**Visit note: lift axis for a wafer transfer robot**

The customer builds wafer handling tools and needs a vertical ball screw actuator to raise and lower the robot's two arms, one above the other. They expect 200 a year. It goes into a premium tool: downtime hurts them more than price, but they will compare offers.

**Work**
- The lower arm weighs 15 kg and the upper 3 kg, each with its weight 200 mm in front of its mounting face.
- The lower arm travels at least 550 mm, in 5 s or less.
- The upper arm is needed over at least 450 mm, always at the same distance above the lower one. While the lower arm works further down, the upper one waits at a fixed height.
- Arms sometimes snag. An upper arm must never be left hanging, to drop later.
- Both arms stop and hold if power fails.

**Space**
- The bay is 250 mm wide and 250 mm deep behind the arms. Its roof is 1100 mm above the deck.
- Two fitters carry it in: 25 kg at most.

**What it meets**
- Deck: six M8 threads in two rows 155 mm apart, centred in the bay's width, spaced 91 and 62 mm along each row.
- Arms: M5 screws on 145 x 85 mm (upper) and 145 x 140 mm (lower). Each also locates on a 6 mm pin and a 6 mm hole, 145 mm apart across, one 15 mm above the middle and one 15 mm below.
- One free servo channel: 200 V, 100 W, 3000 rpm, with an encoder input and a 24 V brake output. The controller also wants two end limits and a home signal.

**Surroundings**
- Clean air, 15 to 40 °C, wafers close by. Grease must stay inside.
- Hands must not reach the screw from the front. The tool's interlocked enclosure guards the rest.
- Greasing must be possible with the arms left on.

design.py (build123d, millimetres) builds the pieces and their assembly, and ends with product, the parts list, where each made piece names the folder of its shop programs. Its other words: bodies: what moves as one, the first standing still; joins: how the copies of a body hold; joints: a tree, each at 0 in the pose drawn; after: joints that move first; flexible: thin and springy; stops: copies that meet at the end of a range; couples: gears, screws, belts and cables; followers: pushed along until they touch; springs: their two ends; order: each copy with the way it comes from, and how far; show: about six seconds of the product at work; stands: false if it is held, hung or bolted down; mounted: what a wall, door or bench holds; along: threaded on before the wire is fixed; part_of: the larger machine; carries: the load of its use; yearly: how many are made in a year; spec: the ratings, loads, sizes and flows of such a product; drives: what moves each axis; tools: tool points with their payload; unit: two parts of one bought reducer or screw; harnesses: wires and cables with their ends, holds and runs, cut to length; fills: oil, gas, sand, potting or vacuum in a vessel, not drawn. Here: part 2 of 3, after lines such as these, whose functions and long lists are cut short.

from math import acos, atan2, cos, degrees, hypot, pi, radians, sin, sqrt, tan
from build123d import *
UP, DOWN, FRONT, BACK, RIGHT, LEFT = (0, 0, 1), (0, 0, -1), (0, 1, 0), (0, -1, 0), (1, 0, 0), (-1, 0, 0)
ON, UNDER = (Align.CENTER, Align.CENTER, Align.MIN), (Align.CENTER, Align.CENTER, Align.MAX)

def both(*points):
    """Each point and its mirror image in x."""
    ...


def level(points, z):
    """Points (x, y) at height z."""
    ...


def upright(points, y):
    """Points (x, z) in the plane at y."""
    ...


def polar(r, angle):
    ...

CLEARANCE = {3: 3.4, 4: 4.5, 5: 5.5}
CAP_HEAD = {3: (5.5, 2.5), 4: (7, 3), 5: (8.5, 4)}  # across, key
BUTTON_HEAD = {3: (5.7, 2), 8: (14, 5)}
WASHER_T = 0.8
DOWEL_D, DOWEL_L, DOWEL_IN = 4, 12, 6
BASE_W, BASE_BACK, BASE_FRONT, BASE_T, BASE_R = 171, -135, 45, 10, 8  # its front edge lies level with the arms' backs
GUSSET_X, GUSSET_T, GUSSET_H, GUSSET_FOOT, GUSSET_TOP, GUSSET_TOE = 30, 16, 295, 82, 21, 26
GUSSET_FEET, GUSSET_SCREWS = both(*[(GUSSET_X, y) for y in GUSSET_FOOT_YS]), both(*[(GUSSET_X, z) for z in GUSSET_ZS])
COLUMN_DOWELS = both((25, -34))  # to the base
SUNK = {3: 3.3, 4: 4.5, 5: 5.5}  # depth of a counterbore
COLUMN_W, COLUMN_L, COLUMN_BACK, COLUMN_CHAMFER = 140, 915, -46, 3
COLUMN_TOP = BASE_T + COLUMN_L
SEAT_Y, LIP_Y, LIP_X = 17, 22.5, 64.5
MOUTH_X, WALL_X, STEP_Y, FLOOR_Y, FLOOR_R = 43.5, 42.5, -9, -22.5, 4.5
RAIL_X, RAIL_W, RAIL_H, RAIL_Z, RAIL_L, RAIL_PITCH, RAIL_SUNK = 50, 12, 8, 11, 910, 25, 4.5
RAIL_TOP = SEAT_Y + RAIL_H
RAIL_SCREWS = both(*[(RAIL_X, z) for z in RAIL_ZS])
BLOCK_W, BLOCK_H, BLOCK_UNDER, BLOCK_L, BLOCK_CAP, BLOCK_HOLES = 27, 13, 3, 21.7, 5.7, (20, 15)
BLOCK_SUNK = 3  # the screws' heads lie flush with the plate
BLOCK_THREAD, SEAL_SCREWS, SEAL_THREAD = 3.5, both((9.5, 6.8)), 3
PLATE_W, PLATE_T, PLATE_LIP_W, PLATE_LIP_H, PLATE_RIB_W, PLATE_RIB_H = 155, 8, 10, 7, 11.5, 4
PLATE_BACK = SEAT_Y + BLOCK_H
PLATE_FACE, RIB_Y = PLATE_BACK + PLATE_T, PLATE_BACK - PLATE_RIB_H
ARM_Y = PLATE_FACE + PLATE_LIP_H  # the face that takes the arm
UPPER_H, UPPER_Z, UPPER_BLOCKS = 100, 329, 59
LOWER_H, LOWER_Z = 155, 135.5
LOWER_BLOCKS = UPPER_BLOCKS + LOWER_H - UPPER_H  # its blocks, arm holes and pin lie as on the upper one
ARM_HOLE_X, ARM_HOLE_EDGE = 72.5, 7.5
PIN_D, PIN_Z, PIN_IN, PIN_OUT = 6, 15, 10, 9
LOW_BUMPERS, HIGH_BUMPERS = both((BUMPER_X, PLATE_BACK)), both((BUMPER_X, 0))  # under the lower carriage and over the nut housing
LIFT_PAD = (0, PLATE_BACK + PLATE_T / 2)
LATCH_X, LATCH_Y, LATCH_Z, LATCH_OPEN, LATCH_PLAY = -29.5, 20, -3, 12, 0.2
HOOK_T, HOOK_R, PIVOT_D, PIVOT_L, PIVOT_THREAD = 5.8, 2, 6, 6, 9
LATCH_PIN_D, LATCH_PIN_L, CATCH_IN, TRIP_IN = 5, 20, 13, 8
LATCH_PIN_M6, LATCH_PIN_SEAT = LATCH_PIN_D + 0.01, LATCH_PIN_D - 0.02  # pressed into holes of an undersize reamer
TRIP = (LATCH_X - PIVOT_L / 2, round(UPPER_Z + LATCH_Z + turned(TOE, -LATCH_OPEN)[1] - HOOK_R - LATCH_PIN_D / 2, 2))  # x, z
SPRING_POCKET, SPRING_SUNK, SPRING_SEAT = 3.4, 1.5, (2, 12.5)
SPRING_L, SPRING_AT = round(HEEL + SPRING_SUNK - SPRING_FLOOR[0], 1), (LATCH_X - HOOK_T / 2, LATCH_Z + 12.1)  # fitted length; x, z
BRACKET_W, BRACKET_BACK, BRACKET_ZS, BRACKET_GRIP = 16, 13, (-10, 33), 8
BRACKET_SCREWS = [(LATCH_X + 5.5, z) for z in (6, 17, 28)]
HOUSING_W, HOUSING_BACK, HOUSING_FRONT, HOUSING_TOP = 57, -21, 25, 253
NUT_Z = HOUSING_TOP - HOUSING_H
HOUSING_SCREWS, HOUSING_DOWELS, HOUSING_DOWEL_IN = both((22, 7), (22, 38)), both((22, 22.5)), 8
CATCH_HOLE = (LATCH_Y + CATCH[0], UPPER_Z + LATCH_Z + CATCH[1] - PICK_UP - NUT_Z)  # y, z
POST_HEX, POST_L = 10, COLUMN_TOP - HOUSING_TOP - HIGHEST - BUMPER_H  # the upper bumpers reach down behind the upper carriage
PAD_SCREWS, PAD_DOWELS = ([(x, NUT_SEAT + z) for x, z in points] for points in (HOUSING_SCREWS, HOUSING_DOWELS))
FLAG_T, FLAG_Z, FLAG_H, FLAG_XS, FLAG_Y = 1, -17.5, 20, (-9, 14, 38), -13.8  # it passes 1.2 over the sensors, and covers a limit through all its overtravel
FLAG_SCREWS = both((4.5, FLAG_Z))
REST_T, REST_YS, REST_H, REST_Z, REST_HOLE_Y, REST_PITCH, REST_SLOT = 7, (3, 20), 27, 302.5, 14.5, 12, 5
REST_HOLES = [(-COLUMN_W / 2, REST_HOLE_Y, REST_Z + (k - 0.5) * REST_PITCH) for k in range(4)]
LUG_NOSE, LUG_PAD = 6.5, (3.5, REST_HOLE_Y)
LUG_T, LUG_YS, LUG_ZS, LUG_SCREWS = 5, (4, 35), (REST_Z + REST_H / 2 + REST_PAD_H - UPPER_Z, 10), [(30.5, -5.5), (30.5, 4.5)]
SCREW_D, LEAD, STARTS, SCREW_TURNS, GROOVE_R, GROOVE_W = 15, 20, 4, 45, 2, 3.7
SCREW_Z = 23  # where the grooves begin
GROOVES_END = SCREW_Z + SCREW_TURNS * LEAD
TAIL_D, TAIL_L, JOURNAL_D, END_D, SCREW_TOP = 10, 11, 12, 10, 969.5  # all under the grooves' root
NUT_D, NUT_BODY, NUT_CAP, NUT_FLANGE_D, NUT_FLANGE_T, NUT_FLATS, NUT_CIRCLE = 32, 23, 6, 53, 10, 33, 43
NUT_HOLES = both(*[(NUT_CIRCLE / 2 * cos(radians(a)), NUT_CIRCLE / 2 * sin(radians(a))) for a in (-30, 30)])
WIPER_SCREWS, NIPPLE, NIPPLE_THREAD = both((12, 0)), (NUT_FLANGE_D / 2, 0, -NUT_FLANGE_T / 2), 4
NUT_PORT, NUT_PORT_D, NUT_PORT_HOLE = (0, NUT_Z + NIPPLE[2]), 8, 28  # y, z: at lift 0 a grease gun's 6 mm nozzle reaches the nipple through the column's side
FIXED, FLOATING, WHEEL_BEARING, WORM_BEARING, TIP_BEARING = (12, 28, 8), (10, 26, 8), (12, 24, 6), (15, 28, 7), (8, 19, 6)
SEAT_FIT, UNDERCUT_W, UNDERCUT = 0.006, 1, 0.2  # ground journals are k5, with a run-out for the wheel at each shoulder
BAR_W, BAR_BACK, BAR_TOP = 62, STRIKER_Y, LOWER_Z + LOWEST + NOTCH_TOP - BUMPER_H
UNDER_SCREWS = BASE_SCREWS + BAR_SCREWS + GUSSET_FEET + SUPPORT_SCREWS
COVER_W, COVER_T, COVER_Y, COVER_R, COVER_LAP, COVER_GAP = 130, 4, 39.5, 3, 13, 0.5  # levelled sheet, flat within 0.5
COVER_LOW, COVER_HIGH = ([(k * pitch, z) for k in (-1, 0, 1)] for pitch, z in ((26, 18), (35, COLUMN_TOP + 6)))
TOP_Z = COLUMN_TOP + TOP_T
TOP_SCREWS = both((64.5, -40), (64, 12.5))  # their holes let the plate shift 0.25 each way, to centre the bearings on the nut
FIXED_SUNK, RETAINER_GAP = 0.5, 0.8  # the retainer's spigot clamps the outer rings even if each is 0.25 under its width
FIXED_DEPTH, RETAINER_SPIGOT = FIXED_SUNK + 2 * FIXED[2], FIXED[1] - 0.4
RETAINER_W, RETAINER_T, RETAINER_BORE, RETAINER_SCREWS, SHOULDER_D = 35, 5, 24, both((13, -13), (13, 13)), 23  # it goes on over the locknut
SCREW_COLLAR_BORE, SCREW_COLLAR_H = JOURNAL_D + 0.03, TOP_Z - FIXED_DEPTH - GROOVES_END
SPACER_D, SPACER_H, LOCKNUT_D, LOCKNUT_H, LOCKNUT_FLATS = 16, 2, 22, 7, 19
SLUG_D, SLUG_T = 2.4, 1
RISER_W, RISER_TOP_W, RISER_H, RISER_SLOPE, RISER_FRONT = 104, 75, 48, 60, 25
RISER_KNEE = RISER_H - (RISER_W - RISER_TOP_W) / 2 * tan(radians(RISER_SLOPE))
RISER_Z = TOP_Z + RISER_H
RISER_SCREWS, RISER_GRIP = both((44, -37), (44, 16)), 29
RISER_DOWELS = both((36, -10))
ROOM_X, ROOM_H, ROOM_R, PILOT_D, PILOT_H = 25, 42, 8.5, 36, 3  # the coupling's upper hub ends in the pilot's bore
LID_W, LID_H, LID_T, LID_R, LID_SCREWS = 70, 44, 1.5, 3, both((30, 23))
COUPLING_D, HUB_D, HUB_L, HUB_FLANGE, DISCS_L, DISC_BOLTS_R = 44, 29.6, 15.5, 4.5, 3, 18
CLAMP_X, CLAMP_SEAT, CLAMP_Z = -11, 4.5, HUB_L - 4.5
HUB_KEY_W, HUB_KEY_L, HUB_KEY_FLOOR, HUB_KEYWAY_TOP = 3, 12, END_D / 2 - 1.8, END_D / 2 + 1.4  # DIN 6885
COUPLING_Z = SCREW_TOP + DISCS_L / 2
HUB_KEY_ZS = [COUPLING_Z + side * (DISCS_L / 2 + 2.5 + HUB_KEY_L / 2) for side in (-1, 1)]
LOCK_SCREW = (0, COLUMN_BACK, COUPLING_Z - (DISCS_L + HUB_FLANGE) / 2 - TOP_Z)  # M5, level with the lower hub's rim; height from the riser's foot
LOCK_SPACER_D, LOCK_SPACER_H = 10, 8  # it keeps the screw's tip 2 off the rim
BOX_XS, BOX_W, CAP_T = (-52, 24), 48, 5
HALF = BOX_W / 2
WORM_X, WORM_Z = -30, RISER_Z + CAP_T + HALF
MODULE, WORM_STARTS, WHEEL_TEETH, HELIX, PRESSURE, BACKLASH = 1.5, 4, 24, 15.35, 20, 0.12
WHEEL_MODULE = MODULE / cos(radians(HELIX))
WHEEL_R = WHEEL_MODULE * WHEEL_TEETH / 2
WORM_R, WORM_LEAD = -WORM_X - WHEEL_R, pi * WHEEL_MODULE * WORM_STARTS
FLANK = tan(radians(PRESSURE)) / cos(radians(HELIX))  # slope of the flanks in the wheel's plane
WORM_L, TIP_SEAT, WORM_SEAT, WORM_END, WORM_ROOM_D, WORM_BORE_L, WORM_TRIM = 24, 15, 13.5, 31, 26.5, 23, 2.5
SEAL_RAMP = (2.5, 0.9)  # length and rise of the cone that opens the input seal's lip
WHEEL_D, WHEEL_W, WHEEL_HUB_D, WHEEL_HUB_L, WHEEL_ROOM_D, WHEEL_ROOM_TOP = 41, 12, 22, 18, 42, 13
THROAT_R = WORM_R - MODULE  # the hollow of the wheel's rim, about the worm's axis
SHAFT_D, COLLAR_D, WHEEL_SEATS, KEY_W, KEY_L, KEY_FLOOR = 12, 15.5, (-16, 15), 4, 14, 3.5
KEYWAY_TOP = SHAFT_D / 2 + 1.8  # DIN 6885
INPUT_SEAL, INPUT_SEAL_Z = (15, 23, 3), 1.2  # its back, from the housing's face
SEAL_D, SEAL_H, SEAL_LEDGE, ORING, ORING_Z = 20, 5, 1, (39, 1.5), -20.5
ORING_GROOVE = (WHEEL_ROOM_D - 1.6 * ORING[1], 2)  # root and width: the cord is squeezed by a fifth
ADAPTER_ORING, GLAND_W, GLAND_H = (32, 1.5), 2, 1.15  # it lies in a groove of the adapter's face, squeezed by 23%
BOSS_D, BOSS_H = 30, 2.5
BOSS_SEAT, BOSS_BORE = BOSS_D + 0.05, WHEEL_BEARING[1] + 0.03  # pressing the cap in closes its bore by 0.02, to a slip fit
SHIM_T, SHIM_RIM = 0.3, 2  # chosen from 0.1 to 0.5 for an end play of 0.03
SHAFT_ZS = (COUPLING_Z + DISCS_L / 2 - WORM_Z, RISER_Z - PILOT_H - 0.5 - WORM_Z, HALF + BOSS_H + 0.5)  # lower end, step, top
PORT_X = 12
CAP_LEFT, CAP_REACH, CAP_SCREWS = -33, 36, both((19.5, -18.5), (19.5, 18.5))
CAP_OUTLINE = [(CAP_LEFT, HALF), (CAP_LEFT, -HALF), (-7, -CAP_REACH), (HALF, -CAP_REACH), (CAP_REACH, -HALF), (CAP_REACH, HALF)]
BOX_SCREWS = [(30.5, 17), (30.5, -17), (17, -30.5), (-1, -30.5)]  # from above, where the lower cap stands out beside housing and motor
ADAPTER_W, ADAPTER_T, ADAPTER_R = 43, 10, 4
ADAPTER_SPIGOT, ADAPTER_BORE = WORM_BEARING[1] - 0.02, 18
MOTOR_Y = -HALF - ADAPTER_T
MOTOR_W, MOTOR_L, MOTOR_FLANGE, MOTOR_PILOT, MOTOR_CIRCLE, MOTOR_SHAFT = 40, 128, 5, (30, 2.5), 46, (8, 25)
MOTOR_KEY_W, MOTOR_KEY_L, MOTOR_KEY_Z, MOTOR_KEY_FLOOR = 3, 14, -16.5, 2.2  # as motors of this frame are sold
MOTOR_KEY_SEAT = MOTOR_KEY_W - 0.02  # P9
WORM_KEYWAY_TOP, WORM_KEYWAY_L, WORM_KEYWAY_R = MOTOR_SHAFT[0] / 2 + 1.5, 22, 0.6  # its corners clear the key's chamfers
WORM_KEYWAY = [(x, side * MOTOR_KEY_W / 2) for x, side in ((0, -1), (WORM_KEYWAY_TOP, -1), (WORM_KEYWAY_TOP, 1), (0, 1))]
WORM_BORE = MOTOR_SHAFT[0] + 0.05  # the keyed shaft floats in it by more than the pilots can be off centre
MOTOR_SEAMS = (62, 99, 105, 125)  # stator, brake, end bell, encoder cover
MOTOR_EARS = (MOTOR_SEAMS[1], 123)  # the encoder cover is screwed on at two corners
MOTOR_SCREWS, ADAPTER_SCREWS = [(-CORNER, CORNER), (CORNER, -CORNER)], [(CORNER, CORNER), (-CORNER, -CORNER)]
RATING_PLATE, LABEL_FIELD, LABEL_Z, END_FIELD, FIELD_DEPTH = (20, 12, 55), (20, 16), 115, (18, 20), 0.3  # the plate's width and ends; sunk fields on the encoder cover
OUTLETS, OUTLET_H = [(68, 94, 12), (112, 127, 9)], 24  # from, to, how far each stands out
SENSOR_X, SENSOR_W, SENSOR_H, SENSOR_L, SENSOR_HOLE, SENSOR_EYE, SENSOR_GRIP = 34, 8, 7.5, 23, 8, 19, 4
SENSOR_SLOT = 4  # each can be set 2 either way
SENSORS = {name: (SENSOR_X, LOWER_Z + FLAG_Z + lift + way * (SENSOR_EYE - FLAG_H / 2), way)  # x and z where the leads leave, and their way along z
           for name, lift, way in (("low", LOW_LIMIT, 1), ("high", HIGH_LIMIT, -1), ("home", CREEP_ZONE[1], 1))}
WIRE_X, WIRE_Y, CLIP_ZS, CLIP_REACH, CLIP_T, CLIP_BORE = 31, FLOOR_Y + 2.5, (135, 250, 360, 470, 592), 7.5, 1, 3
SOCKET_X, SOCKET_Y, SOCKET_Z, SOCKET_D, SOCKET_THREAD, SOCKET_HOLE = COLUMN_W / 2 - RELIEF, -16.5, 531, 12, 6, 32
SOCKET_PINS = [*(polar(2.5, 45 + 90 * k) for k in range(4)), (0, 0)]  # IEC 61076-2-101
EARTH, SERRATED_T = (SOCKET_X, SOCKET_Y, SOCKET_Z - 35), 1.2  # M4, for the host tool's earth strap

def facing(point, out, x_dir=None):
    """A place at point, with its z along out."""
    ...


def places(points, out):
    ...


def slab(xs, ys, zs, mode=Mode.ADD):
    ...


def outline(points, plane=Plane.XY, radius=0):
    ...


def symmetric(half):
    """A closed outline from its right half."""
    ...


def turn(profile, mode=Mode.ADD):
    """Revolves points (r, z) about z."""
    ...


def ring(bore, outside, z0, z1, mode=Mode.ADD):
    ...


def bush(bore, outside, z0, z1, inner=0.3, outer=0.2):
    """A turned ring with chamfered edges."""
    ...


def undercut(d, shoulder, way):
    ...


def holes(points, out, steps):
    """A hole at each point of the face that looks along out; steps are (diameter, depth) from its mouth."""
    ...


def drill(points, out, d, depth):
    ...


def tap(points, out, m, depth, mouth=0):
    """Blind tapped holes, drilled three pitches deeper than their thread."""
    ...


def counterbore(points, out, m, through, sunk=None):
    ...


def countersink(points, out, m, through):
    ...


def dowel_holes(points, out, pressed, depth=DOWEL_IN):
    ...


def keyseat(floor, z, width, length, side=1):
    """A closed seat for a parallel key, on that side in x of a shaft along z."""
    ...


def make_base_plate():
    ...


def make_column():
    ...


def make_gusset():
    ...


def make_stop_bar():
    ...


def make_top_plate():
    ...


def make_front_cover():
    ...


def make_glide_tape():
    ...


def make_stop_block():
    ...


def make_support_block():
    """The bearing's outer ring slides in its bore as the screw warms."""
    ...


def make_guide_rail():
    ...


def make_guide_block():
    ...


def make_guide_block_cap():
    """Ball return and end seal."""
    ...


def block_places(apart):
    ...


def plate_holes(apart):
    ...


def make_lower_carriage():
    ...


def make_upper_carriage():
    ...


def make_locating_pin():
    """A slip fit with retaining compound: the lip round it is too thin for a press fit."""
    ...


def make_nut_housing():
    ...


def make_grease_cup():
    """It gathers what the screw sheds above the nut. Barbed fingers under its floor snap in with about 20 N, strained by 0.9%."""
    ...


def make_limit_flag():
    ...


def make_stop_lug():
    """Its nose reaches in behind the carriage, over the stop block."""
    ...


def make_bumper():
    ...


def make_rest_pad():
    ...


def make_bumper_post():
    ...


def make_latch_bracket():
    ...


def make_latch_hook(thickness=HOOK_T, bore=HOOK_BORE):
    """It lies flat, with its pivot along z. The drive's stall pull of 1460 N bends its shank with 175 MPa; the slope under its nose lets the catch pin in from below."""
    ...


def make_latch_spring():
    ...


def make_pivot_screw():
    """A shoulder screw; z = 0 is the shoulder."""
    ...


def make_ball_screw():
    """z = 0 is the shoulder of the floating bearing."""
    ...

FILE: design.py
def make_ball_nut():
    """z = 0 is the face of the flange that carries the load."""
    with BuildPart() as part:
        with BuildSketch():
            Circle(NUT_FLANGE_D / 2)
            Rectangle(NUT_FLANGE_D + 2, NUT_FLATS, mode=Mode.INTERSECT)
        extrude(amount=-NUT_FLANGE_T)
        Cylinder(NUT_D / 2 - 0.02, NUT_BODY, align=ON)
        Hole(SCREW_D / 2 + 0.05)
        drill(level(NUT_HOLES, 0), UP, CLEARANCE[5], NUT_FLANGE_T)
        holes([NIPPLE], RIGHT, [(4, 0), (4, NIPPLE_THREAD + 1.5), (2, NIPPLE_THREAD + 2), (2, NUT_FLANGE_D / 2)])  # the grease's way to the balls
        drill(level(WIPER_SCREWS, NUT_BODY), UP, 2, SEAL_THREAD)
        drill(level(WIPER_SCREWS, -NUT_FLANGE_T), DOWN, 2, SEAL_THREAD)
    return part.part


def make_ball_nut_cap():
    """Ball return with its wiper lip."""
    with BuildPart() as part:
        r, lip = NUT_D / 2 - 0.3, SCREW_D / 2 + 0.1
        turn([(lip + 0.5, 0), (r, 0), (r, NUT_CAP - 1), (r - 1, NUT_CAP), (lip, NUT_CAP), (lip, NUT_CAP - 1), (lip + 0.5, NUT_CAP - 1.5)])
        drill(level(WIPER_SCREWS, NUT_CAP), UP, 2.2, NUT_CAP)
    return part.part


def make_grease_nipple():
    """M4, with a ball check."""
    with BuildPart() as part:
        with BuildSketch():
            RegularPolygon(3, 6, major_radius=False)
        extrude(amount=2.5)
        turn([(0, -NIPPLE_THREAD), (2, -NIPPLE_THREAD), (2, 2.5), (1.5, 3.5), (1.5, 4.5), (2.2, 5.5), (2.2, 6.2), (1.2, 7.5), (0, 7.5)])
        Hole(0.6)
    return part.part


def make_bearing_retainer():
    with BuildPart() as part:
        with BuildSketch():
            RectangleRounded(RETAINER_W, RETAINER_W, 4)
        extrude(amount=RETAINER_T)
        Cylinder(RETAINER_SPIGOT / 2, FIXED_SUNK + RETAINER_GAP, align=UNDER)
        Hole(RETAINER_BORE / 2)
        drill(level(RETAINER_SCREWS, RETAINER_T), UP, CLEARANCE[3], RETAINER_T)
    return part.part


def make_screw_collar(stock=0):
    """The shoulder of the fixed bearings. It stands on the ends of the screw's four crests, 28 mm2 in all."""
    with BuildPart() as part:
        bush(SCREW_COLLAR_BORE - 2 * stock, SPACER_D, -stock, SCREW_COLLAR_H + stock, 0.15 + 2 * stock, 0.2 + stock)
    return part.part


def make_bearing_spacer():
    with BuildPart() as part:
        bush(JOURNAL_D + 0.05, SPACER_D, -FIXED_SUNK, SPACER_H)
    return part.part


def make_locknut():
    with BuildPart() as part:
        ring(JOURNAL_D, LOCKNUT_D, 0, LOCKNUT_H)  # M12 x 1
        chamfer(part.edges().filter_by(GeomType.CIRCLE).group_by(SortBy.RADIUS)[-1], 0.5)
        Box(LOCKNUT_FLATS, 2 * LOCKNUT_D, LOCKNUT_H, align=ON, mode=Mode.INTERSECT)
        drill([(0, LOCKNUT_D / 2, LOCKNUT_H / 2)], FRONT, 3, LOCKNUT_D / 2)
    return part.part


def make_locknut_slug():
    """Brass under the set screw, which locks the thread without marking it."""
    with BuildPart() as part:
        Cylinder(SLUG_D / 2, SLUG_T, align=ON)
    return part.part


# Riser and coupling


def make_riser():
    with BuildPart() as part:
        side = outline(symmetric([(RISER_W / 2, 0), (RISER_W / 2, RISER_KNEE), (RISER_TOP_W / 2, RISER_H)]), Plane.XZ.offset(-RISER_FRONT))
        extrude(side, RISER_FRONT - COLUMN_BACK, dir=BACK)
        extrude(outline(symmetric([(ROOM_X, -ROOM_X), (ROOM_X, 2 * RISER_FRONT)]), radius=ROOM_R), ROOM_H, dir=UP, mode=Mode.SUBTRACT)
        drill([(0, 0, RISER_H)], UP, PILOT_D, RISER_H)
        tap(level(BOX_SCREWS, RISER_H), UP, 4, 9)
        counterbore(level(RISER_SCREWS, RISER_H), UP, 5, RISER_H, RISER_H - RISER_GRIP)
        dowel_holes(level(RISER_DOWELS, 0), DOWN, False)
        tap(upright(LID_SCREWS, RISER_FRONT), FRONT, 3, 6)
        drill([LOCK_SCREW], BACK, 5, -COLUMN_BACK - ROOM_X)  # M5, right through the wall
    return part.part


def make_lock_spacer():
    """Taken out from under the lock screw's head, it lets the screw press on the coupling and hold the ball screw while the motor is off."""
    with BuildPart() as part:
        bush(CLEARANCE[5], LOCK_SPACER_D, 0, LOCK_SPACER_H)
    return part.part


def make_riser_cover():
    with BuildPart() as part:
        with BuildSketch(Plane.XZ):
            with Locations((0, LID_SCREWS[0][1])):
                RectangleRounded(LID_W, LID_H, LID_R)
            with Locations(*LID_SCREWS):
                Circle(CLEARANCE[3] / 2, mode=Mode.SUBTRACT)
        extrude(amount=-LID_T)
    return part.part


def make_coupling_hub():
    with BuildPart() as part:
        ring(END_D, COUPLING_D, 0, HUB_FLANGE)
        ring(END_D, HUB_D, HUB_FLANGE, HUB_L)
        slab((-HUB_D, 0), (-0.5, 0.5), (HUB_FLANGE, HUB_L), Mode.SUBTRACT)
        slab((-HUB_D, 0), (-HUB_D, HUB_D), (HUB_FLANGE, HUB_FLANGE + 0.8), Mode.SUBTRACT)
        slab((0, HUB_KEYWAY_TOP), (-HUB_KEY_W / 2, HUB_KEY_W / 2), (0, HUB_L), Mode.SUBTRACT)
        holes([(CLAMP_X, HUB_D / 2, CLAMP_Z)], FRONT, [(7.4, 0), (7.4, HUB_D / 2 - CLAMP_SEAT), (4.3, HUB_D / 2 - CLAMP_SEAT), (4.3, HUB_D / 2)])
        drill([(CLAMP_X, 0, CLAMP_Z)], FRONT, 4, HUB_D / 2)
    return part.part


def make_coupling_discs():
    """The disc pack, with two spacers toward each hub."""
    with BuildPart() as part:
        ring(END_D + 2, COUPLING_D - 0.5, -0.4, 0.4)
        for start, side in ((45, ON), (135, UNDER)):
            with PolarLocations(DISC_BOLTS_R, 2, start):
                Cylinder(3, DISCS_L / 2, align=side)
    return part.part


# Worm gearbox: z = 0 is the height of the worm's axis


def make_gearbox_housing():
    with BuildPart() as part:
        slab(BOX_XS, (-HALF, HALF), (-HALF, HALF))
        room = HALF + WHEEL_ROOM_TOP
        holes([(0, 0, -HALF)], DOWN, [(WHEEL_ROOM_D + 1, 0), (WHEEL_ROOM_D, 0.87), (WHEEL_ROOM_D, room), (BOSS_D, room), (BOSS_D, BOX_W)])
        near, far = HALF - WORM_SEAT + 0.5, HALF + TIP_SEAT  # the worm is located between the adapter and the shim
        floor = far + TIP_BEARING[2] + SHIM_T
        holes([(WORM_X, -HALF, 0)], BACK, [(WORM_BEARING[1] + 0.6, 0), (WORM_BEARING[1], 0.3), (WORM_BEARING[1], near), (WORM_ROOM_D, near),
                                           (WORM_ROOM_D, far), (TIP_BEARING[1], far), (TIP_BEARING[1], floor), (15, floor), (15, floor + 0.5)])
        tap(level(CAP_SCREWS, -HALF), DOWN, 3, 8.5)
        tap([(WORM_X + x, -HALF, z) for x, z in ADAPTER_SCREWS], BACK, 4, 8)
        drill([(PORT_X, HALF, 0)], FRONT, 4, HALF / 2)  # M4 grease port
    return part.part


def make_lower_cap():
    """It is also the gearbox's foot. z = 0 is its face on the housing."""
    with BuildPart() as part:
        extrude(outline(CAP_OUTLINE), CAP_T, dir=DOWN)
        r, top, groove = WHEEL_ROOM_D / 2 - 0.02, HALF + WHEEL_SEATS[0], HALF + ORING_Z
        turn([(0, 0), (r, 0), (r, top - 0.5), (r - 0.5, top), (0, top)])
        ring(ORING_GROOVE[0], WHEEL_ROOM_D, groove - ORING_GROOVE[1] / 2, groove + ORING_GROOVE[1] / 2, Mode.SUBTRACT)
        pilot, end = PILOT_D / 2 - 0.02, -CAP_T - PILOT_H
        turn([(0, end), (pilot - 0.5, end), (pilot, end + 0.5), (pilot, 0), (0, 0)])
        seat, width, ledge = WHEEL_BEARING[1], WHEEL_BEARING[2] + SHIM_T, top - end - SEAL_LEDGE
        holes([(0, 0, top)], UP, [(seat + 0.8, 0), (seat, 0.4), (seat, width), (SEAL_D + 0.8, width), (SEAL_D, width + 1), (SEAL_D, ledge), (SEAL_D - 4, ledge), (SEAL_D - 4, top - end)])
        drill(level(BOX_SCREWS, 0), UP, CLEARANCE[4], CAP_T)
        countersink(level(CAP_SCREWS, -CAP_T), DOWN, 3, CAP_T)
    return part.part


def make_upper_cap():
    with BuildPart() as part:
        r, top, seat, low = BOSS_SEAT / 2, HALF + BOSS_H, WHEEL_SEATS[1] + WHEEL_BEARING[2], WHEEL_ROOM_TOP - 2  # pressed in from inside
        bore, flange = BOSS_BORE / 2, BOSS_D / 2 + 2
        turn([(bore, low + 1), (bore + 0.4, low), (flange - 0.3, low), (flange, low + 0.3), (flange, WHEEL_ROOM_TOP), (r, WHEEL_ROOM_TOP), (r, top - 2), (r - 2, top),
              (SEAL_D / 2 + 0.3, top), (SEAL_D / 2, top - 0.6), (SEAL_D / 2, seat), (bore, seat)])
    return part.part


def make_output_shaft():
    with BuildPart() as part:
        r, (low, step, top) = (SHAFT_D + SEAT_FIT) / 2, SHAFT_ZS
        turn([(0, low), (END_D / 2 - 0.5, low), (END_D / 2, low + 0.5), (END_D / 2, step), (r - 0.5, step), (r, step + 1.5), (r, WHEEL_SEATS[0]), (COLLAR_D / 2, WHEEL_SEATS[0]),
              (COLLAR_D / 2, -WHEEL_HUB_L / 2), (r, -WHEEL_HUB_L / 2), (r, top - 1), (r - 0.4, top), (0, top)])
        undercut(SHAFT_D, WHEEL_SEATS[0], -1)
        undercut(SHAFT_D, -WHEEL_HUB_L / 2, 1)
        keyseat(KEY_FLOOR, 0, KEY_W, KEY_L)
        keyseat(HUB_KEY_FLOOR, HUB_KEY_ZS[1] - WORM_Z, HUB_KEY_W, HUB_KEY_L)
    return part.part


def make_key(width, length):
    with BuildPart() as part:
        with BuildSketch(Plane.YZ):
            SlotOverall(length, width, rotation=90)
        extrude(amount=width)
        chamfer(part.faces().filter_by(Axis.X).edges(), 0.25)
    return part.part


def wheel_flank(z, side):
    """One flank of a gap of the wheel at height z, from root to rim. The worm's section there is a rack, which rolls on the pitch circle."""
    rise = WORM_LEAD / (2 * pi)

    def contact(u):
        """Radius and angle on the wheel that the rack touches, u from the worm's axis."""
        r, x = hypot(u, z), -WORM_X - u
        along = side * (pi * WHEEL_MODULE / 4 + (WORM_R - r) * FLANK) + rise * atan2(z, u)
        y = (WHEEL_R - x) / (side * FLANK * u / r + rise * z / r**2)
        return hypot(x, y), degrees(atan2(y, x) - (y - along) / WHEEL_R)

    tip, floor = (sqrt((WORM_R + depth * MODULE) ** 2 - z**2) for depth in (1.05, 1.25))
    rim = tip
    while contact(rim)[0] < WHEEL_D / 2 + 0.3:
        rim -= 0.002
    flank = [contact(tip + (rim - tip) * f) for f in (0, 0.4, 0.6, 0.8, 1)]
    return [polar(*point) for point in [(-WORM_X - floor, flank[0][1]), *flank]]


def make_worm_wheel():
    """A throated wheel: its teeth wrap round the worm and bear along lines, with 105 MPa at the rated thrust and 190 at the peak (DIN 3996)."""
    with BuildPart() as gap:
        for z in ((WHEEL_W / 2 + 0.3) * k / 3 for k in range(-3, 4)):
            with BuildSketch(Plane.XY.offset(z)):
                with BuildLine():
                    left, right = wheel_flank(z, -1), wheel_flank(z, 1)
                    Polyline(left[1], left[0], right[0], right[1])
                    Spline(right[1:])
                    Line(right[-1], left[-1])
                    Spline(left[:0:-1])
                make_face()
        loft()
    with BuildPart() as part:
        ring(WHEEL_HUB_D - 2, WHEEL_D, -WHEEL_W / 2, WHEEL_W / 2)
        Torus(-WORM_X, THROAT_R, mode=Mode.SUBTRACT)
        with PolarLocations(0, WHEEL_TEETH, 180 / WHEEL_TEETH):
            add(gap.part, mode=Mode.SUBTRACT)
        bush(SHAFT_D, WHEEL_HUB_D, -WHEEL_HUB_L / 2, WHEEL_HUB_L / 2, 0.5, 0.5)
        slab((0, KEYWAY_TOP), (-KEY_W / 2, KEY_W / 2), (-WHEEL_HUB_L, WHEEL_HUB_L), Mode.SUBTRACT)
    return part.part


def make_wheel_spacer():
    """It sets the wheel's throat level with the worm, and is chosen by the contact pattern."""
    with BuildPart() as part:
        bush(SHAFT_D + 0.05, COLLAR_D, 0, WHEEL_SEATS[1] - WHEEL_HUB_L / 2)
    return part.part


def make_worm():
    """Straight flanks, right-handed; +z points to the motor, whose keyed shaft it takes."""
    root, tip, step = WORM_R - 1.25 * MODULE, WORM_R + MODULE, 360 / WORM_STARTS
    twist = 360 * WORM_L / WORM_LEAD

    def half(r):
        return step / 4 + ((WORM_R - r) * FLANK - BACKLASH / 2) * 360 / WORM_LEAD

    with BuildPart() as part:
        with BuildSketch(Plane.XY.offset(-WORM_L / 2), mode=Mode.PRIVATE) as section:
            with BuildLine():
                for middle in ((k + 0.5) * step - twist / 2 for k in range(WORM_STARTS)):
                    for side in (-1, 1):
                        Spline([polar(r, middle + side * half(r)) for r in (root + (tip - root) * k / 4 for k in range(5))])
                    CenterArc((0, 0), tip, middle - half(tip), 2 * half(tip))
                    CenterArc((0, 0), root, middle + half(root), step - 2 * half(root))
            make_face()
        add(Solid.extrude_linear_with_rotation(section.sketch.face(), (0, 0, -WORM_L / 2), (0, 0, WORM_L), twist))
        for z, inward in ((-WORM_L / 2, 1), (WORM_L / 2, -1)):  # trims the feathered ends of the threads
            turn([(tip - WORM_TRIM - 1, z - inward), (tip + 1, z - inward), (tip + 1, z + inward * (WORM_TRIM + 1))], Mode.SUBTRACT)
        small, large, end = TIP_BEARING[0] / 2, WORM_BEARING[0] / 2, -TIP_SEAT - TIP_BEARING[2]
        fit = SEAT_FIT / 2
        turn([(0, end), (small - 0.4, end), (small + fit, end + 0.4), (small + fit, -TIP_SEAT), (small + 1.5, -TIP_SEAT), (small + 1.5, 0.5 - TIP_SEAT),
              (large + 1.5, -WORM_L / 2), (0, -WORM_L / 2)])
        turn([(0, WORM_L / 2), (large + 1.5, WORM_L / 2), (large + 1.5, WORM_SEAT), (large + fit, WORM_SEAT), (large + fit, WORM_END - SEAL_RAMP[0]),
              (large - SEAL_RAMP[1], WORM_END), (0, WORM_END)])
        undercut(TIP_BEARING[0], -TIP_SEAT, -1)
        undercut(WORM_BEARING[0], WORM_SEAT, 1)
        drilled = MOTOR_SHAFT[0] - 0.2
        holes([(0, 0, WORM_END)], UP, [(WORM_BORE + 1, 0), (WORM_BORE, 0.5), (WORM_BORE, WORM_BORE_L), (drilled, WORM_BORE_L), (drilled, WORM_BORE_L + 1)])
        extrude(outline(WORM_KEYWAY, Plane.XY.offset(WORM_END), WORM_KEYWAY_R), WORM_KEYWAY_L, dir=DOWN, mode=Mode.SUBTRACT)
    return part.part


def make_motor_adapter():
    """z = 0 is its face on the housing; +z points to the motor."""
    with BuildPart() as part:
        with BuildSketch():
            RectangleRounded(ADAPTER_W, ADAPTER_W, ADAPTER_R)
        extrude(amount=ADAPTER_T)
        spigot, recess = HALF - WORM_SEAT - WORM_BEARING[2], MOTOR_PILOT[1] + 0.3
        Cylinder(ADAPTER_SPIGOT / 2, spigot, align=UNDER)
        holes([(0, 0, ADAPTER_T)], UP, [(MOTOR_PILOT[0], 0), (MOTOR_PILOT[0], recess), (ADAPTER_BORE, recess), (ADAPTER_BORE, ADAPTER_T)])
        holes([(0, 0, -spigot)], DOWN, [(INPUT_SEAL[1] + 0.6, 0), (INPUT_SEAL[1], 0.3), (INPUT_SEAL[1], spigot + INPUT_SEAL_Z)])
        counterbore(level(ADAPTER_SCREWS, ADAPTER_T), UP, 4, ADAPTER_T)
        drill(level(MOTOR_SCREWS, ADAPTER_T), UP, 4, ADAPTER_T)
        ring(sum(ADAPTER_ORING) - GLAND_W, sum(ADAPTER_ORING) + GLAND_W, 0, GLAND_H, Mode.SUBTRACT)
    return part.part


# Motor and plugs


def make_motor_case():
    """z = 0 is the flange's face; the body lies along +z."""
    half = MOTOR_W / 2
    with BuildPart() as part:
        with BuildSketch():
            RectangleRounded(MOTOR_W, MOTOR_W, 3.5)
        extrude(amount=MOTOR_FLANGE)
        with BuildSketch(Plane.XY.offset(MOTOR_FLANGE)):
            Rectangle(MOTOR_W, MOTOR_W)
            with GridLocations(MOTOR_W, MOTOR_W, 2, 2):
                RectangleRounded(15.5, 15.5, 4, mode=Mode.SUBTRACT)  # flutes that clear the screws
        extrude(amount=MOTOR_L - MOTOR_FLANGE)
        chamfer(part.faces().sort_by(Axis.Z)[-1].edges(), 1)
        with BuildSketch(*(Plane.XY.offset(z) for z in MOTOR_SEAMS)):
            Rectangle(MOTOR_W, MOTOR_W)
            Rectangle(MOTOR_W - 1, MOTOR_W - 1, mode=Mode.SUBTRACT)
        extrude(amount=0.6, mode=Mode.SUBTRACT)
        with BuildSketch(Plane.XY.offset(MOTOR_EARS[0])):
            with Locations(*ADAPTER_SCREWS):
                Rectangle(10, 10)
            RectangleRounded(MOTOR_W - 1.2, MOTOR_W - 1.2, 3, mode=Mode.INTERSECT)
        extrude(amount=MOTOR_EARS[1] - MOTOR_EARS[0])
        with Locations(*level(ADAPTER_SCREWS, MOTOR_EARS[1] + 2)):
            Cylinder(2.25, 2, align=UNDER)
            for angle in (0, 90):
                Box(2.4, 0.6, 1.1, rotation=(0, 0, angle), align=UNDER, mode=Mode.SUBTRACT)
        slab((-RATING_PLATE[0] / 2, RATING_PLATE[0] / 2), (half, half + FIELD_DEPTH), RATING_PLATE[1:])
        for place, field in ((facing((0, half, LABEL_Z), FRONT), LABEL_FIELD), (facing((0, 0, MOTOR_L), UP), END_FIELD)):
            with BuildSketch(Plane(place)):
                RectangleRounded(*field, 4)
            extrude(amount=-FIELD_DEPTH, mode=Mode.SUBTRACT)
        for start, end, out in OUTLETS:
            box = outline([(half - 4, -OUTLET_H / 2), (half + out, -OUTLET_H / 2), (half + out, OUTLET_H / 2), (half - 4, OUTLET_H / 2)], Plane.XY.offset(start), 1)
            extrude(box, end - start, dir=UP)
        Cylinder(MOTOR_PILOT[0] / 2 - 0.01, MOTOR_PILOT[1], align=UNDER)
        drill(level(MOTOR_SCREWS, MOTOR_FLANGE), UP, CLEARANCE[4], MOTOR_FLANGE)
        drill([(0, 0, -MOTOR_PILOT[1])], DOWN, MOTOR_SHAFT[0] + 0.06, MOTOR_PILOT[1] + 20)
    return part.part


def make_motor_shaft():
    d, length = MOTOR_SHAFT
    with BuildPart() as part:
        r = d / 2 - 0.005
        turn([(0, -length), (r - 0.5, -length), (r, 0.5 - length), (r, 20), (0, 20)])
        with BuildSketch(Plane.YZ.offset(MOTOR_KEY_FLOOR)):
            with Locations((0, MOTOR_KEY_Z)):
                SlotOverall(MOTOR_KEY_L, MOTOR_KEY_SEAT, rotation=90)
        extrude(amount=MOTOR_KEY_W, mode=Mode.SUBTRACT)
    return part.part


def latching_plug(width, depth, columns):
    """A crimp housing at 4.2 pitch in a strain-relief shell; the cable enters at z = 0."""
    Cylinder(4.5, 9, align=ON)
    ring(8, 10.5, 2, 5)  # the tie round its neck
    slab((4, 8), (-2, 2), (1.5, 5.5))
    with BuildSketch(Plane.XY.offset(8), mode=Mode.PRIVATE) as neck:
        RectangleRounded(11, 10, 2)
    with BuildSketch(Plane.XY.offset(22), mode=Mode.PRIVATE) as shell:
        RectangleRounded(width, depth, 2)
    loft([neck.sketch, shell.sketch])
    extrude(shell.sketch, 23)
    slab((-2.1 * columns - 1.2, 2.1 * columns + 1.2), (-5.4, 5.4), (45, 55))
    for side in (-1, 1):
        slab((side * (width / 2 - 1.8), side * width / 2), (-3, 3), (45, 54))  # latching ears
    with Locations((0, 0, 55)), GridLocations(4.2, 4.2, columns, 2):
        Box(3.6, 3.6, 9, align=UNDER, mode=Mode.SUBTRACT)


def make_power_plug():
    with BuildPart() as part:
        latching_plug(19, 13, 2)
    return part.part


def make_brake_plug():
    with BuildPart() as part:
        latching_plug(14, 12, 1)
    return part.part


def make_encoder_plug():
    """D-sub 9 in a metal hood, with jack screws 25 apart; the cable enters at z = 0."""
    with BuildPart() as part:
        hood = [(7, 0), (8, 8), (13, 25), (13, 31), (15.5, 31), (15.5, 38)]
        extrude(outline(symmetric(hood), Plane.XZ), 7.5, both=True)
        chamfer(part.faces().filter_by(Axis.Y).edges(), 1)
        slab((-16, 16), (-0.2, 0.2), (0, 38), Mode.SUBTRACT)  # the seam between the hood's halves
        extrude(outline(symmetric([(x - 0.5, z) for x, z in hood]), Plane.XZ), 0.2, both=True)
        with BuildSketch(*(Plane(facing((0, side * 7.5, 17), (0, side, 0))) for side in (-1, 1))):
            RectangleRounded(10, 18, 2)  # finger grips
        extrude(amount=-0.6, mode=Mode.SUBTRACT)
        extrude(outline(symmetric([(7.5, -4), (8.8, 4)]), Plane.XY.offset(38), 2), 6, dir=UP)
        extrude(outline(symmetric([(7, -3.5), (8.2, 3.5)]), Plane.XY.offset(39), 1.5), 5, dir=UP, mode=Mode.SUBTRACT)
        with Locations(*[((k - 4) * 1.385, 1.42 if k % 2 == 0 else -1.42, 39) for k in range(9)]):
            Cylinder(0.5, 4.5, align=ON)
        with Locations(*both((12.5, 0, 28.5))):
            Cylinder(2.6, 2.5, align=ON)
            Cylinder(1.4, 15, align=ON)
    return part.part


# Limit circuit


def make_sensor():
    """It lies on y = 0; its leads leave at z = 0."""
    with BuildPart() as part:
        slab((-SENSOR_W / 2, SENSOR_W / 2), (0, SENSOR_H), (-SENSOR_L, 0))
        chamfer(part.edges().filter_by(Axis.Y), 0.6)
        for width, depth in ((6, SENSOR_H - SENSOR_GRIP), (3.2, SENSOR_H)):
            with BuildSketch(Plane.XZ.offset(-SENSOR_H)):
                with Locations((0, -SENSOR_HOLE)):
                    SlotCenterToCenter(SENSOR_SLOT, width, rotation=90)
            extrude(amount=depth, mode=Mode.SUBTRACT)
    return part.part


def make_cable_clip(bore=CLIP_BORE):
    with BuildPart() as part:
        r = bore / 2 + CLIP_T
        Cylinder(r, 7)
        slab((-CLIP_REACH - 3.5, 0), (-r, CLIP_T - r), (-3.5, 3.5))
        Hole(bore / 2)
        drill([(-CLIP_REACH, CLIP_T - r, 0)], FRONT, 3.2, CLIP_T)
    return part.part


def make_limit_socket():
    """M12, five poles, A-coded; z = 0 is the wall's face."""
    with BuildPart() as part:
        with BuildSketch():
            RegularPolygon(7.5, 6, major_radius=False)
        extrude(amount=4)
        Cylinder(SOCKET_D / 2, 14, align=ON)
        Cylinder(SOCKET_D / 2, SOCKET_THREAD, align=UNDER)
        drill([(0, 0, 14)], UP, 9.5, 9)
        with Locations(*level(SOCKET_PINS, 5)):
            Cylinder(0.5, 7, align=ON)
    return part.part


# Standard parts


def hexagon(z, key, depth):
    extrude(outline([polar(key / sqrt(3), 60 * k) for k in range(6)], Plane.XY.offset(z)), depth, dir=DOWN, mode=Mode.SUBTRACT)

def make_cap_screw(m, length):
    head, key = CAP_HEAD[m]
    with BuildPart() as part:
        turn([(0, -length), (m / 2, -length), (m / 2, 0), (head / 2, 0), (head / 2, 0.9 * m), (head / 2 - 0.1 * m, m), (0, m)])
        hexagon(m, key, 0.55 * m)
    return part.part


def make_button_screw(m, length):
    (head, key), top = BUTTON_HEAD[m], 0.55 * m
    with BuildPart() as part:
        turn([(0, -length), (m / 2, -length), (m / 2, 0), (head / 2, 0), (head / 2, 0.15 * top), (0.46 * head, 0.4 * top), (0.2 * head, top), (0, top)])
        hexagon(top, key, m / 3)
    return part.part


def make_pan_screw(length):
    with BuildPart() as part:
        turn([(0, -length), (1, -length), (1, 0), (2, 0), (2, 0.7), (1.2, 1.6), (0, 1.6)])
        with Locations(Pos(0, 0, 1.6), Pos(0, 0, 1.6) * Rot(0, 0, 90)):
            Box(2, 0.5, 0.9, align=UNDER, mode=Mode.SUBTRACT)
    return part.part


def make_countersunk_screw(length):
    with BuildPart() as part:
        turn([(0, -length), (1.5, -length), (1.5, -1.86), (3.36, 0), (0, 0)])
        hexagon(0, 2, 1.3)
    return part.part


def make_set_screw(m, length):
    with BuildPart() as part:
        turn([(0, -length), (0.38 * m, -length), (m / 2, 0.12 * m - length), (m / 2, 0), (0, 0)])
        hexagon(0, m / 2, 1.5)
    return part.part


def make_washer():
    with BuildPart() as part:
        ring(4.3, 9, 0, WASHER_T)
    return part.part


def make_serrated_washer():
    with BuildPart() as part:
        ring(4.3, 8, 0, SERRATED_T)
    return part.part


def make_dowel(d=DOWEL_D, length=DOWEL_L):
    with BuildPart() as part:
        Cylinder(d / 2, length, align=ON)
        chamfer(part.edges().filter_by(GeomType.CIRCLE), d / 10)
    return part.part


def make_inner_ring(bore, outside, width):
    with BuildPart() as part:
        ring(bore, bore + 0.32 * (outside - bore), 0, width)
    return part.part


def make_outer_ring(bore, outside, width):
    with BuildPart() as part:
        ring(bore + 0.32 * (outside - bore) + 0.6, outside, 0, width)
        chamfer(part.edges().filter_by(GeomType.CIRCLE).group_by(SortBy.RADIUS)[-1], 0.3)
    return part.part


def make_shim(outside):
    with BuildPart() as part:
        ring(outside - 2 * SHIM_RIM, outside - 0.1, -SHIM_T, 0)
    return part.part


def make_circlip():
    with BuildPart() as part:
        with BuildSketch():
            with Locations((0, -0.4)):
                Circle(6.3)
            with Locations(*both((2, 6.3))):
                Circle(1.6)
                Circle(0.7, mode=Mode.SUBTRACT)
            Circle(TAIL_D / 2 - 0.2, mode=Mode.SUBTRACT)
            Rectangle(1, TAIL_D, align=(Align.CENTER, Align.MIN), mode=Mode.SUBTRACT)
        extrude(amount=1)
    return part.part


def make_lip_seal():
    with BuildPart() as part:
        r, outer = SHAFT_D / 2, SEAL_D / 2
        turn([(r + 0.5, 0), (outer, 0), (outer, SEAL_H), (outer - 1.2, SEAL_H), (outer - 1.2, 1.3), (r + 1.5, 1.3), (r + 1.5, 4.2), (r + 0.4, 4.2), (r, 3.6), (r, 3)])
    return part.part


def make_input_seal():
    with BuildPart() as part:
        r, outer, width = INPUT_SEAL[0] / 2, INPUT_SEAL[1] / 2, INPUT_SEAL[2]
        turn([(r + 0.6, 0), (outer, 0), (outer, width), (outer - 1.2, width), (outer - 1.2, 1), (r + 1.4, 1), (r + 0.8, width - 0.2), (r, width - 0.4), (r, width - 1)])
    return part.part


def make_o_ring(bore, cord):
    with BuildPart() as part:
        Torus((bore + cord) / 2, cord / 2)
    return part.part


def hanging(way, aim, roll):
    """The place of a plug at the end of its lead."""
    return Plane(way[-1], x_dir=Vector(FRONT).cross(Vector(aim)), z_dir=aim).location * Rot(0, 0, roll)


if __name__ == "__main__":
    lower, upper, nut, riser, gearbox = (Pos(0, 0, z) for z in (LOWER_Z, UPPER_Z, NUT_Z, TOP_Z, WORM_Z))
    worm, adapter, motor = (facing((WORM_X, y, WORM_Z), BACK) for y in (0, -HALF, MOTOR_Y))
    over = Rot(0, 180, 0)
    blocks = [plate_at * Pos(x, SEAT_Y, z) for plate_at, apart in ((lower, LOWER_BLOCKS), (upper, UPPER_BLOCKS)) for x, z in block_places(apart)]
    block_ends = [at * side * Pos(0, 0, BLOCK_L / 2) for at in blocks for side in (over, Pos())]
    nut_ends = [nut * Pos(0, 0, -NUT_FLANGE_T) * over, nut * Pos(0, 0, NUT_BODY)]
    lock = riser * facing((0, JOURNAL_D / 2, SPACER_H + LOCKNUT_H / 2), FRONT)
    grease_port = gearbox * facing((PORT_X, HALF, 0), FRONT)
    hubs = [Pos(0, 0, COUPLING_Z) * side * Pos(0, 0, DISCS_L / 2) for side in (over, Pos())]
    sensors = [Pos(x, FLOOR_Y, z) * (over if way < 0 else Pos()) for x, z, way in SENSORS.values()]
    fixed_seats = [Pos(0, 0, TOP_Z - FIXED_DEPTH + k * FIXED[2]) for k in (0, 1)]
    wheel_seats = [gearbox * Pos(0, 0, z) for z in (WHEEL_SEATS[0] - WHEEL_BEARING[2], WHEEL_SEATS[1])]
    floating_seat, worm_seat, tip_seat = Pos(0, 0, SCREW_Z - FLOATING[2]), worm * Pos(0, 0, WORM_SEAT), worm * Pos(0, 0, -TIP_SEAT - TIP_BEARING[2])
    gusset, rail, guide_block, block_cap, nut_cap = make_gusset(), make_guide_rail(), make_guide_block(), make_guide_block_cap(), make_ball_nut_cap()
    bumper, hub, seal, sensor, clip, washer = make_bumper(), make_coupling_hub(), make_lip_seal(), make_sensor(), make_cable_clip(), make_washer()
    m3x8, m3x10, m3x12, m4x12, m4x25 = (make_cap_screw(*size) for size in ((3, 8), (3, 10), (3, 12), (4, 12), (4, 25)))
    m5x16, m5x20, m5x30, m5x40 = (make_cap_screw(*size) for size in ((5, 16), (5, 20), (5, 30), (5, 40)))
    button, flat_head, pan_head, dowel = make_button_screw(3, 6), make_countersunk_screw(12), make_pan_screw(8), make_dowel()
    rest_pad, latch_pin, hub_key = make_rest_pad(), make_dowel(LATCH_PIN_M6, LATCH_PIN_L), make_key(HUB_KEY_W, HUB_KEY_L)
    pressed, seated = Pos(0, 0, -DOWEL_IN), Pos(0, 0, -0.09)

    assembly = Compound(children=[
        Pos() * make_base_plate(),  # Base plate-1
        Pos() * make_column(),  # Column-1
        *[Pos(x, 0, 0) * gusset for x in (-GUSSET_X, GUSSET_X)],  # Gusset
        Pos() * make_stop_bar(),  # Stop bar-1
        Pos(0, 0, COLUMN_TOP) * make_top_plate(),  # Top plate-1
        Pos(0, COVER_Y, 0) * make_front_cover(),  # Front cover-1
        *[Pos(x, COVER_Y, 0) * make_glide_tape() for x in (-RAIL_X, RAIL_X)],  # Glide tape
        Pos(-COLUMN_W / 2, 0, REST_Z) * make_stop_block(),  # Stop block-1
        Pos(0, 0, BASE_T) * make_support_block(),  # Support block-1
        *[at * m5x16 for at in places(level(UNDER_SCREWS, SUNK[5]), DOWN)],  # Base screw
        *[at * m5x30 for at in places(upright(GUSSET_SCREWS, FLOOR_Y - SUNK[5]), FRONT)],  # Gusset screw
        *[at * m4x25 for at in places(level(TOP_SCREWS, TOP_Z - SUNK[4]), UP)],  # Top plate screw
        *[at * seated * flat_head for at in places(upright(COVER_LOW + COVER_HIGH, COVER_Y + COVER_T), FRONT)],  # Cover screw
        *[at * Pos(0, 0, REST_T - SUNK[3]) * m3x10 for at in places(REST_HOLES[:2], LEFT)],  # Stop block screw
        *[at * pressed * dowel for at in places(level(COLUMN_DOWELS, BASE_T), DOWN)],  # Dowel
        *[at * pressed * dowel for at in places(level(RISER_DOWELS, TOP_Z), UP)],  # Dowel
        *[nut * at * Pos(0, 0, -HOUSING_DOWEL_IN) * dowel for at in places(upright(HOUSING_DOWELS, PLATE_BACK), FRONT)],  # Dowel
        *[Pos(x, SEAT_Y, RAIL_Z) * rail for x in (-RAIL_X, RAIL_X)],  # Guide rail
        *[at * m3x10 for at in places(upright(RAIL_SCREWS, RAIL_TOP - RAIL_SUNK), FRONT)],  # Rail screw
        *[at * guide_block for at in blocks],  # Guide block
        *[at * block_cap for at in block_ends],  # Guide block cap
        *[at * Pos(x, y, BLOCK_CAP) * pan_head for at in block_ends for x, y in SEAL_SCREWS],  # Seal screw
        lower * make_lower_carriage(),  # Lower carriage-1
        upper * make_upper_carriage(),  # Upper carriage-1
        *[lower * at * m3x8 for at in places(upright(plate_holes(LOWER_BLOCKS), PLATE_FACE - BLOCK_SUNK), FRONT)],  # Block screw
        *[upper * at * m3x8 for at in places(upright(plate_holes(UPPER_BLOCKS), PLATE_FACE - BLOCK_SUNK), FRONT)],  # Block screw
        *[at * facing((ARM_HOLE_X, ARM_Y, PIN_Z), FRONT) * make_locating_pin() for at in (lower, upper)],  # Locating pin
        nut * make_nut_housing(),  # Nut housing-1
        *[lower * at * m4x12 for at in places(upright(PAD_SCREWS, PLATE_FACE - SUNK[4]), FRONT)],  # Housing screw
        Pos(0, 0, HOUSING_TOP) * make_grease_cup(),  # Grease cup-1
        lower * make_limit_flag(),  # Limit flag-1
        *[lower * at * make_button_screw(3, 5) for at in places(upright(FLAG_SCREWS, PLATE_BACK - FLAG_T), BACK)],  # Flag screw
        upper * Pos(-PLATE_W / 2, 0, 0) * make_stop_lug(),  # Stop lug-1
        *[upper * facing((SUNK[3] - LUG_T - PLATE_W / 2, y, z), LEFT) * m3x8 for y, z in LUG_SCREWS],  # Lug screw
        upper * Pos(-PLATE_W / 2, 0, LUG_ZS[0]) * Pos(*LUG_PAD) * over * rest_pad,  # Rest pad-1
        lower * Pos(*LIFT_PAD, LOWER_H / 2) * rest_pad,  # Rest pad-2
        upper * make_latch_bracket(),  # Latch bracket-1
        *[upper * at * m3x12 for at in places(upright(BRACKET_SCREWS, PLATE_BACK - BRACKET_GRIP), BACK)],  # Bracket screw
        upper * facing((LATCH_X - HOOK_T, LATCH_Y, LATCH_Z), RIGHT) * Rot(0, 0, -LATCH_OPEN) * make_latch_hook(),  # Latch hook-1
        upper * facing((LATCH_X, LATCH_Y, LATCH_Z), LEFT) * make_pivot_screw(),  # Pivot screw-1
        upper * facing((SPRING_AT[0], PLATE_BACK + SPRING_SUNK, SPRING_AT[1]), BACK) * make_latch_spring(),  # Latch spring-1
        nut * facing((CATCH_IN - HOUSING_W / 2, *CATCH_HOLE), LEFT) * latch_pin,  # Catch pin-1
        facing((TRIP[0], FLOOR_Y - TRIP_IN, TRIP[1]), FRONT) * latch_pin,  # Trip pin-1
        *[at * bumper for at in places(level(LOW_BUMPERS, BAR_TOP), UP) + places(level(HIGH_BUMPERS, COLUMN_TOP - POST_L), DOWN)],  # Bumper
        *[at * make_bumper_post() for at in places(level(HIGH_BUMPERS, COLUMN_TOP), DOWN)],  # Bumper post
        Pos(0, 0, SCREW_Z) * make_ball_screw(),  # Ball screw-1
        nut * make_ball_nut(),  # Ball nut-1
        nut * facing(NIPPLE, RIGHT) * make_grease_nipple(),  # Grease nipple-1
        facing((SOCKET_X, *NUT_PORT), RIGHT) * make_button_screw(NUT_PORT_D, 10),  # Nut port screw-1
        *[at * nut_cap for at in nut_ends],  # Ball nut cap
        *[at * Pos(x, y, NUT_CAP) * pan_head for at in nut_ends for x, y in WIPER_SCREWS],  # Wiper screw
        *[nut * at * m5x20 for at in places(level(NUT_HOLES, -NUT_FLANGE_T), DOWN)],  # Flange screw
        floating_seat * make_inner_ring(*FLOATING),  # Floating bearing inner-1
        floating_seat * make_outer_ring(*FLOATING),  # Floating bearing outer-1
        floating_seat * Pos(0, 0, -1) * make_circlip(),  # Circlip-1
        Pos(0, 0, GROOVES_END) * make_screw_collar(),  # Screw collar-1
        *[at * make_inner_ring(*FIXED) for at in fixed_seats],  # Fixed bearing inner
        *[at * make_outer_ring(*FIXED) for at in fixed_seats],  # Fixed bearing outer
        riser * Pos(0, 0, RETAINER_GAP) * make_bearing_retainer(),  # Bearing retainer-1
        *[riser * at * m3x12 for at in places(level(RETAINER_SCREWS, RETAINER_GAP + RETAINER_T), UP)],  # Retainer screw
        riser * make_bearing_spacer(),  # Bearing spacer-1
        riser * Pos(0, 0, SPACER_H) * make_locknut(),  # Locknut-1
        lock * make_locknut_slug(),  # Locknut slug-1
        lock * Pos(0, 0, SLUG_T + 4) * make_set_screw(3, 4),  # Locknut set screw-1
        *[at * hub for at in hubs],  # Coupling hub
        Pos(0, 0, COUPLING_Z) * make_coupling_discs(),  # Coupling discs-1
        *[at * facing((CLAMP_X, CLAMP_SEAT, CLAMP_Z), FRONT) * m4x12 for at in hubs],  # Clamp screw
        *[Pos(0, 0, z) * side * Pos(HUB_KEY_FLOOR, 0, 0) * hub_key for z, side in zip(HUB_KEY_ZS, (over, Pos()))],  # Coupling key
        riser * make_riser(),  # Riser-1
        *[riser * at * m5x40 for at in places(level(RISER_SCREWS, RISER_GRIP), UP)],  # Riser screw
        riser * Pos(0, RISER_FRONT, 0) * make_riser_cover(),  # Riser cover-1
        *[riser * at * button for at in places(upright(LID_SCREWS, RISER_FRONT + LID_T), FRONT)],  # Riser cover screw
        riser * facing(LOCK_SCREW, BACK) * make_lock_spacer(),  # Lock spacer-1
        riser * facing(LOCK_SCREW, BACK) * Pos(0, 0, LOCK_SPACER_H) * m5x30,  # Lock screw-1
        gearbox * make_gearbox_housing(),  # Gearbox housing-1
        *[at * m4x12 for at in places(level(BOX_SCREWS, RISER_Z + CAP_T), UP)],  # Gearbox screw
        gearbox * Pos(0, 0, -HALF) * make_lower_cap(),  # Lower cap-1
        *[at * seated * flat_head for at in places(level(CAP_SCREWS, RISER_Z), DOWN)],  # Lower cap screw
        gearbox * Pos(0, 0, ORING_Z) * make_o_ring(*ORING),  # O-ring-1
        gearbox * make_upper_cap(),  # Upper cap-1
        *[at * seal for at in (Pos(0, 0, RISER_Z - PILOT_H + SEAL_LEDGE), gearbox * Pos(0, 0, HALF + BOSS_H - 0.3) * over)],  # Lip seal
        gearbox * make_output_shaft(),  # Output shaft-1
        gearbox * Pos(KEY_FLOOR, 0, 0) * make_key(KEY_W, KEY_L),  # Key-1
        gearbox * make_worm_wheel(),  # Worm wheel-1
        gearbox * Pos(0, 0, WHEEL_HUB_L / 2) * make_wheel_spacer(),  # Wheel spacer-1
        *[at * make_inner_ring(*WHEEL_BEARING) for at in wheel_seats],  # Output bearing inner
        *[at * make_outer_ring(*WHEEL_BEARING) for at in wheel_seats],  # Output bearing outer
        wheel_seats[0] * make_shim(WHEEL_BEARING[1]),  # Output shim-1
        tip_seat * make_shim(TIP_BEARING[1]),  # Tip shim-1
        worm * make_worm(),  # Worm-1
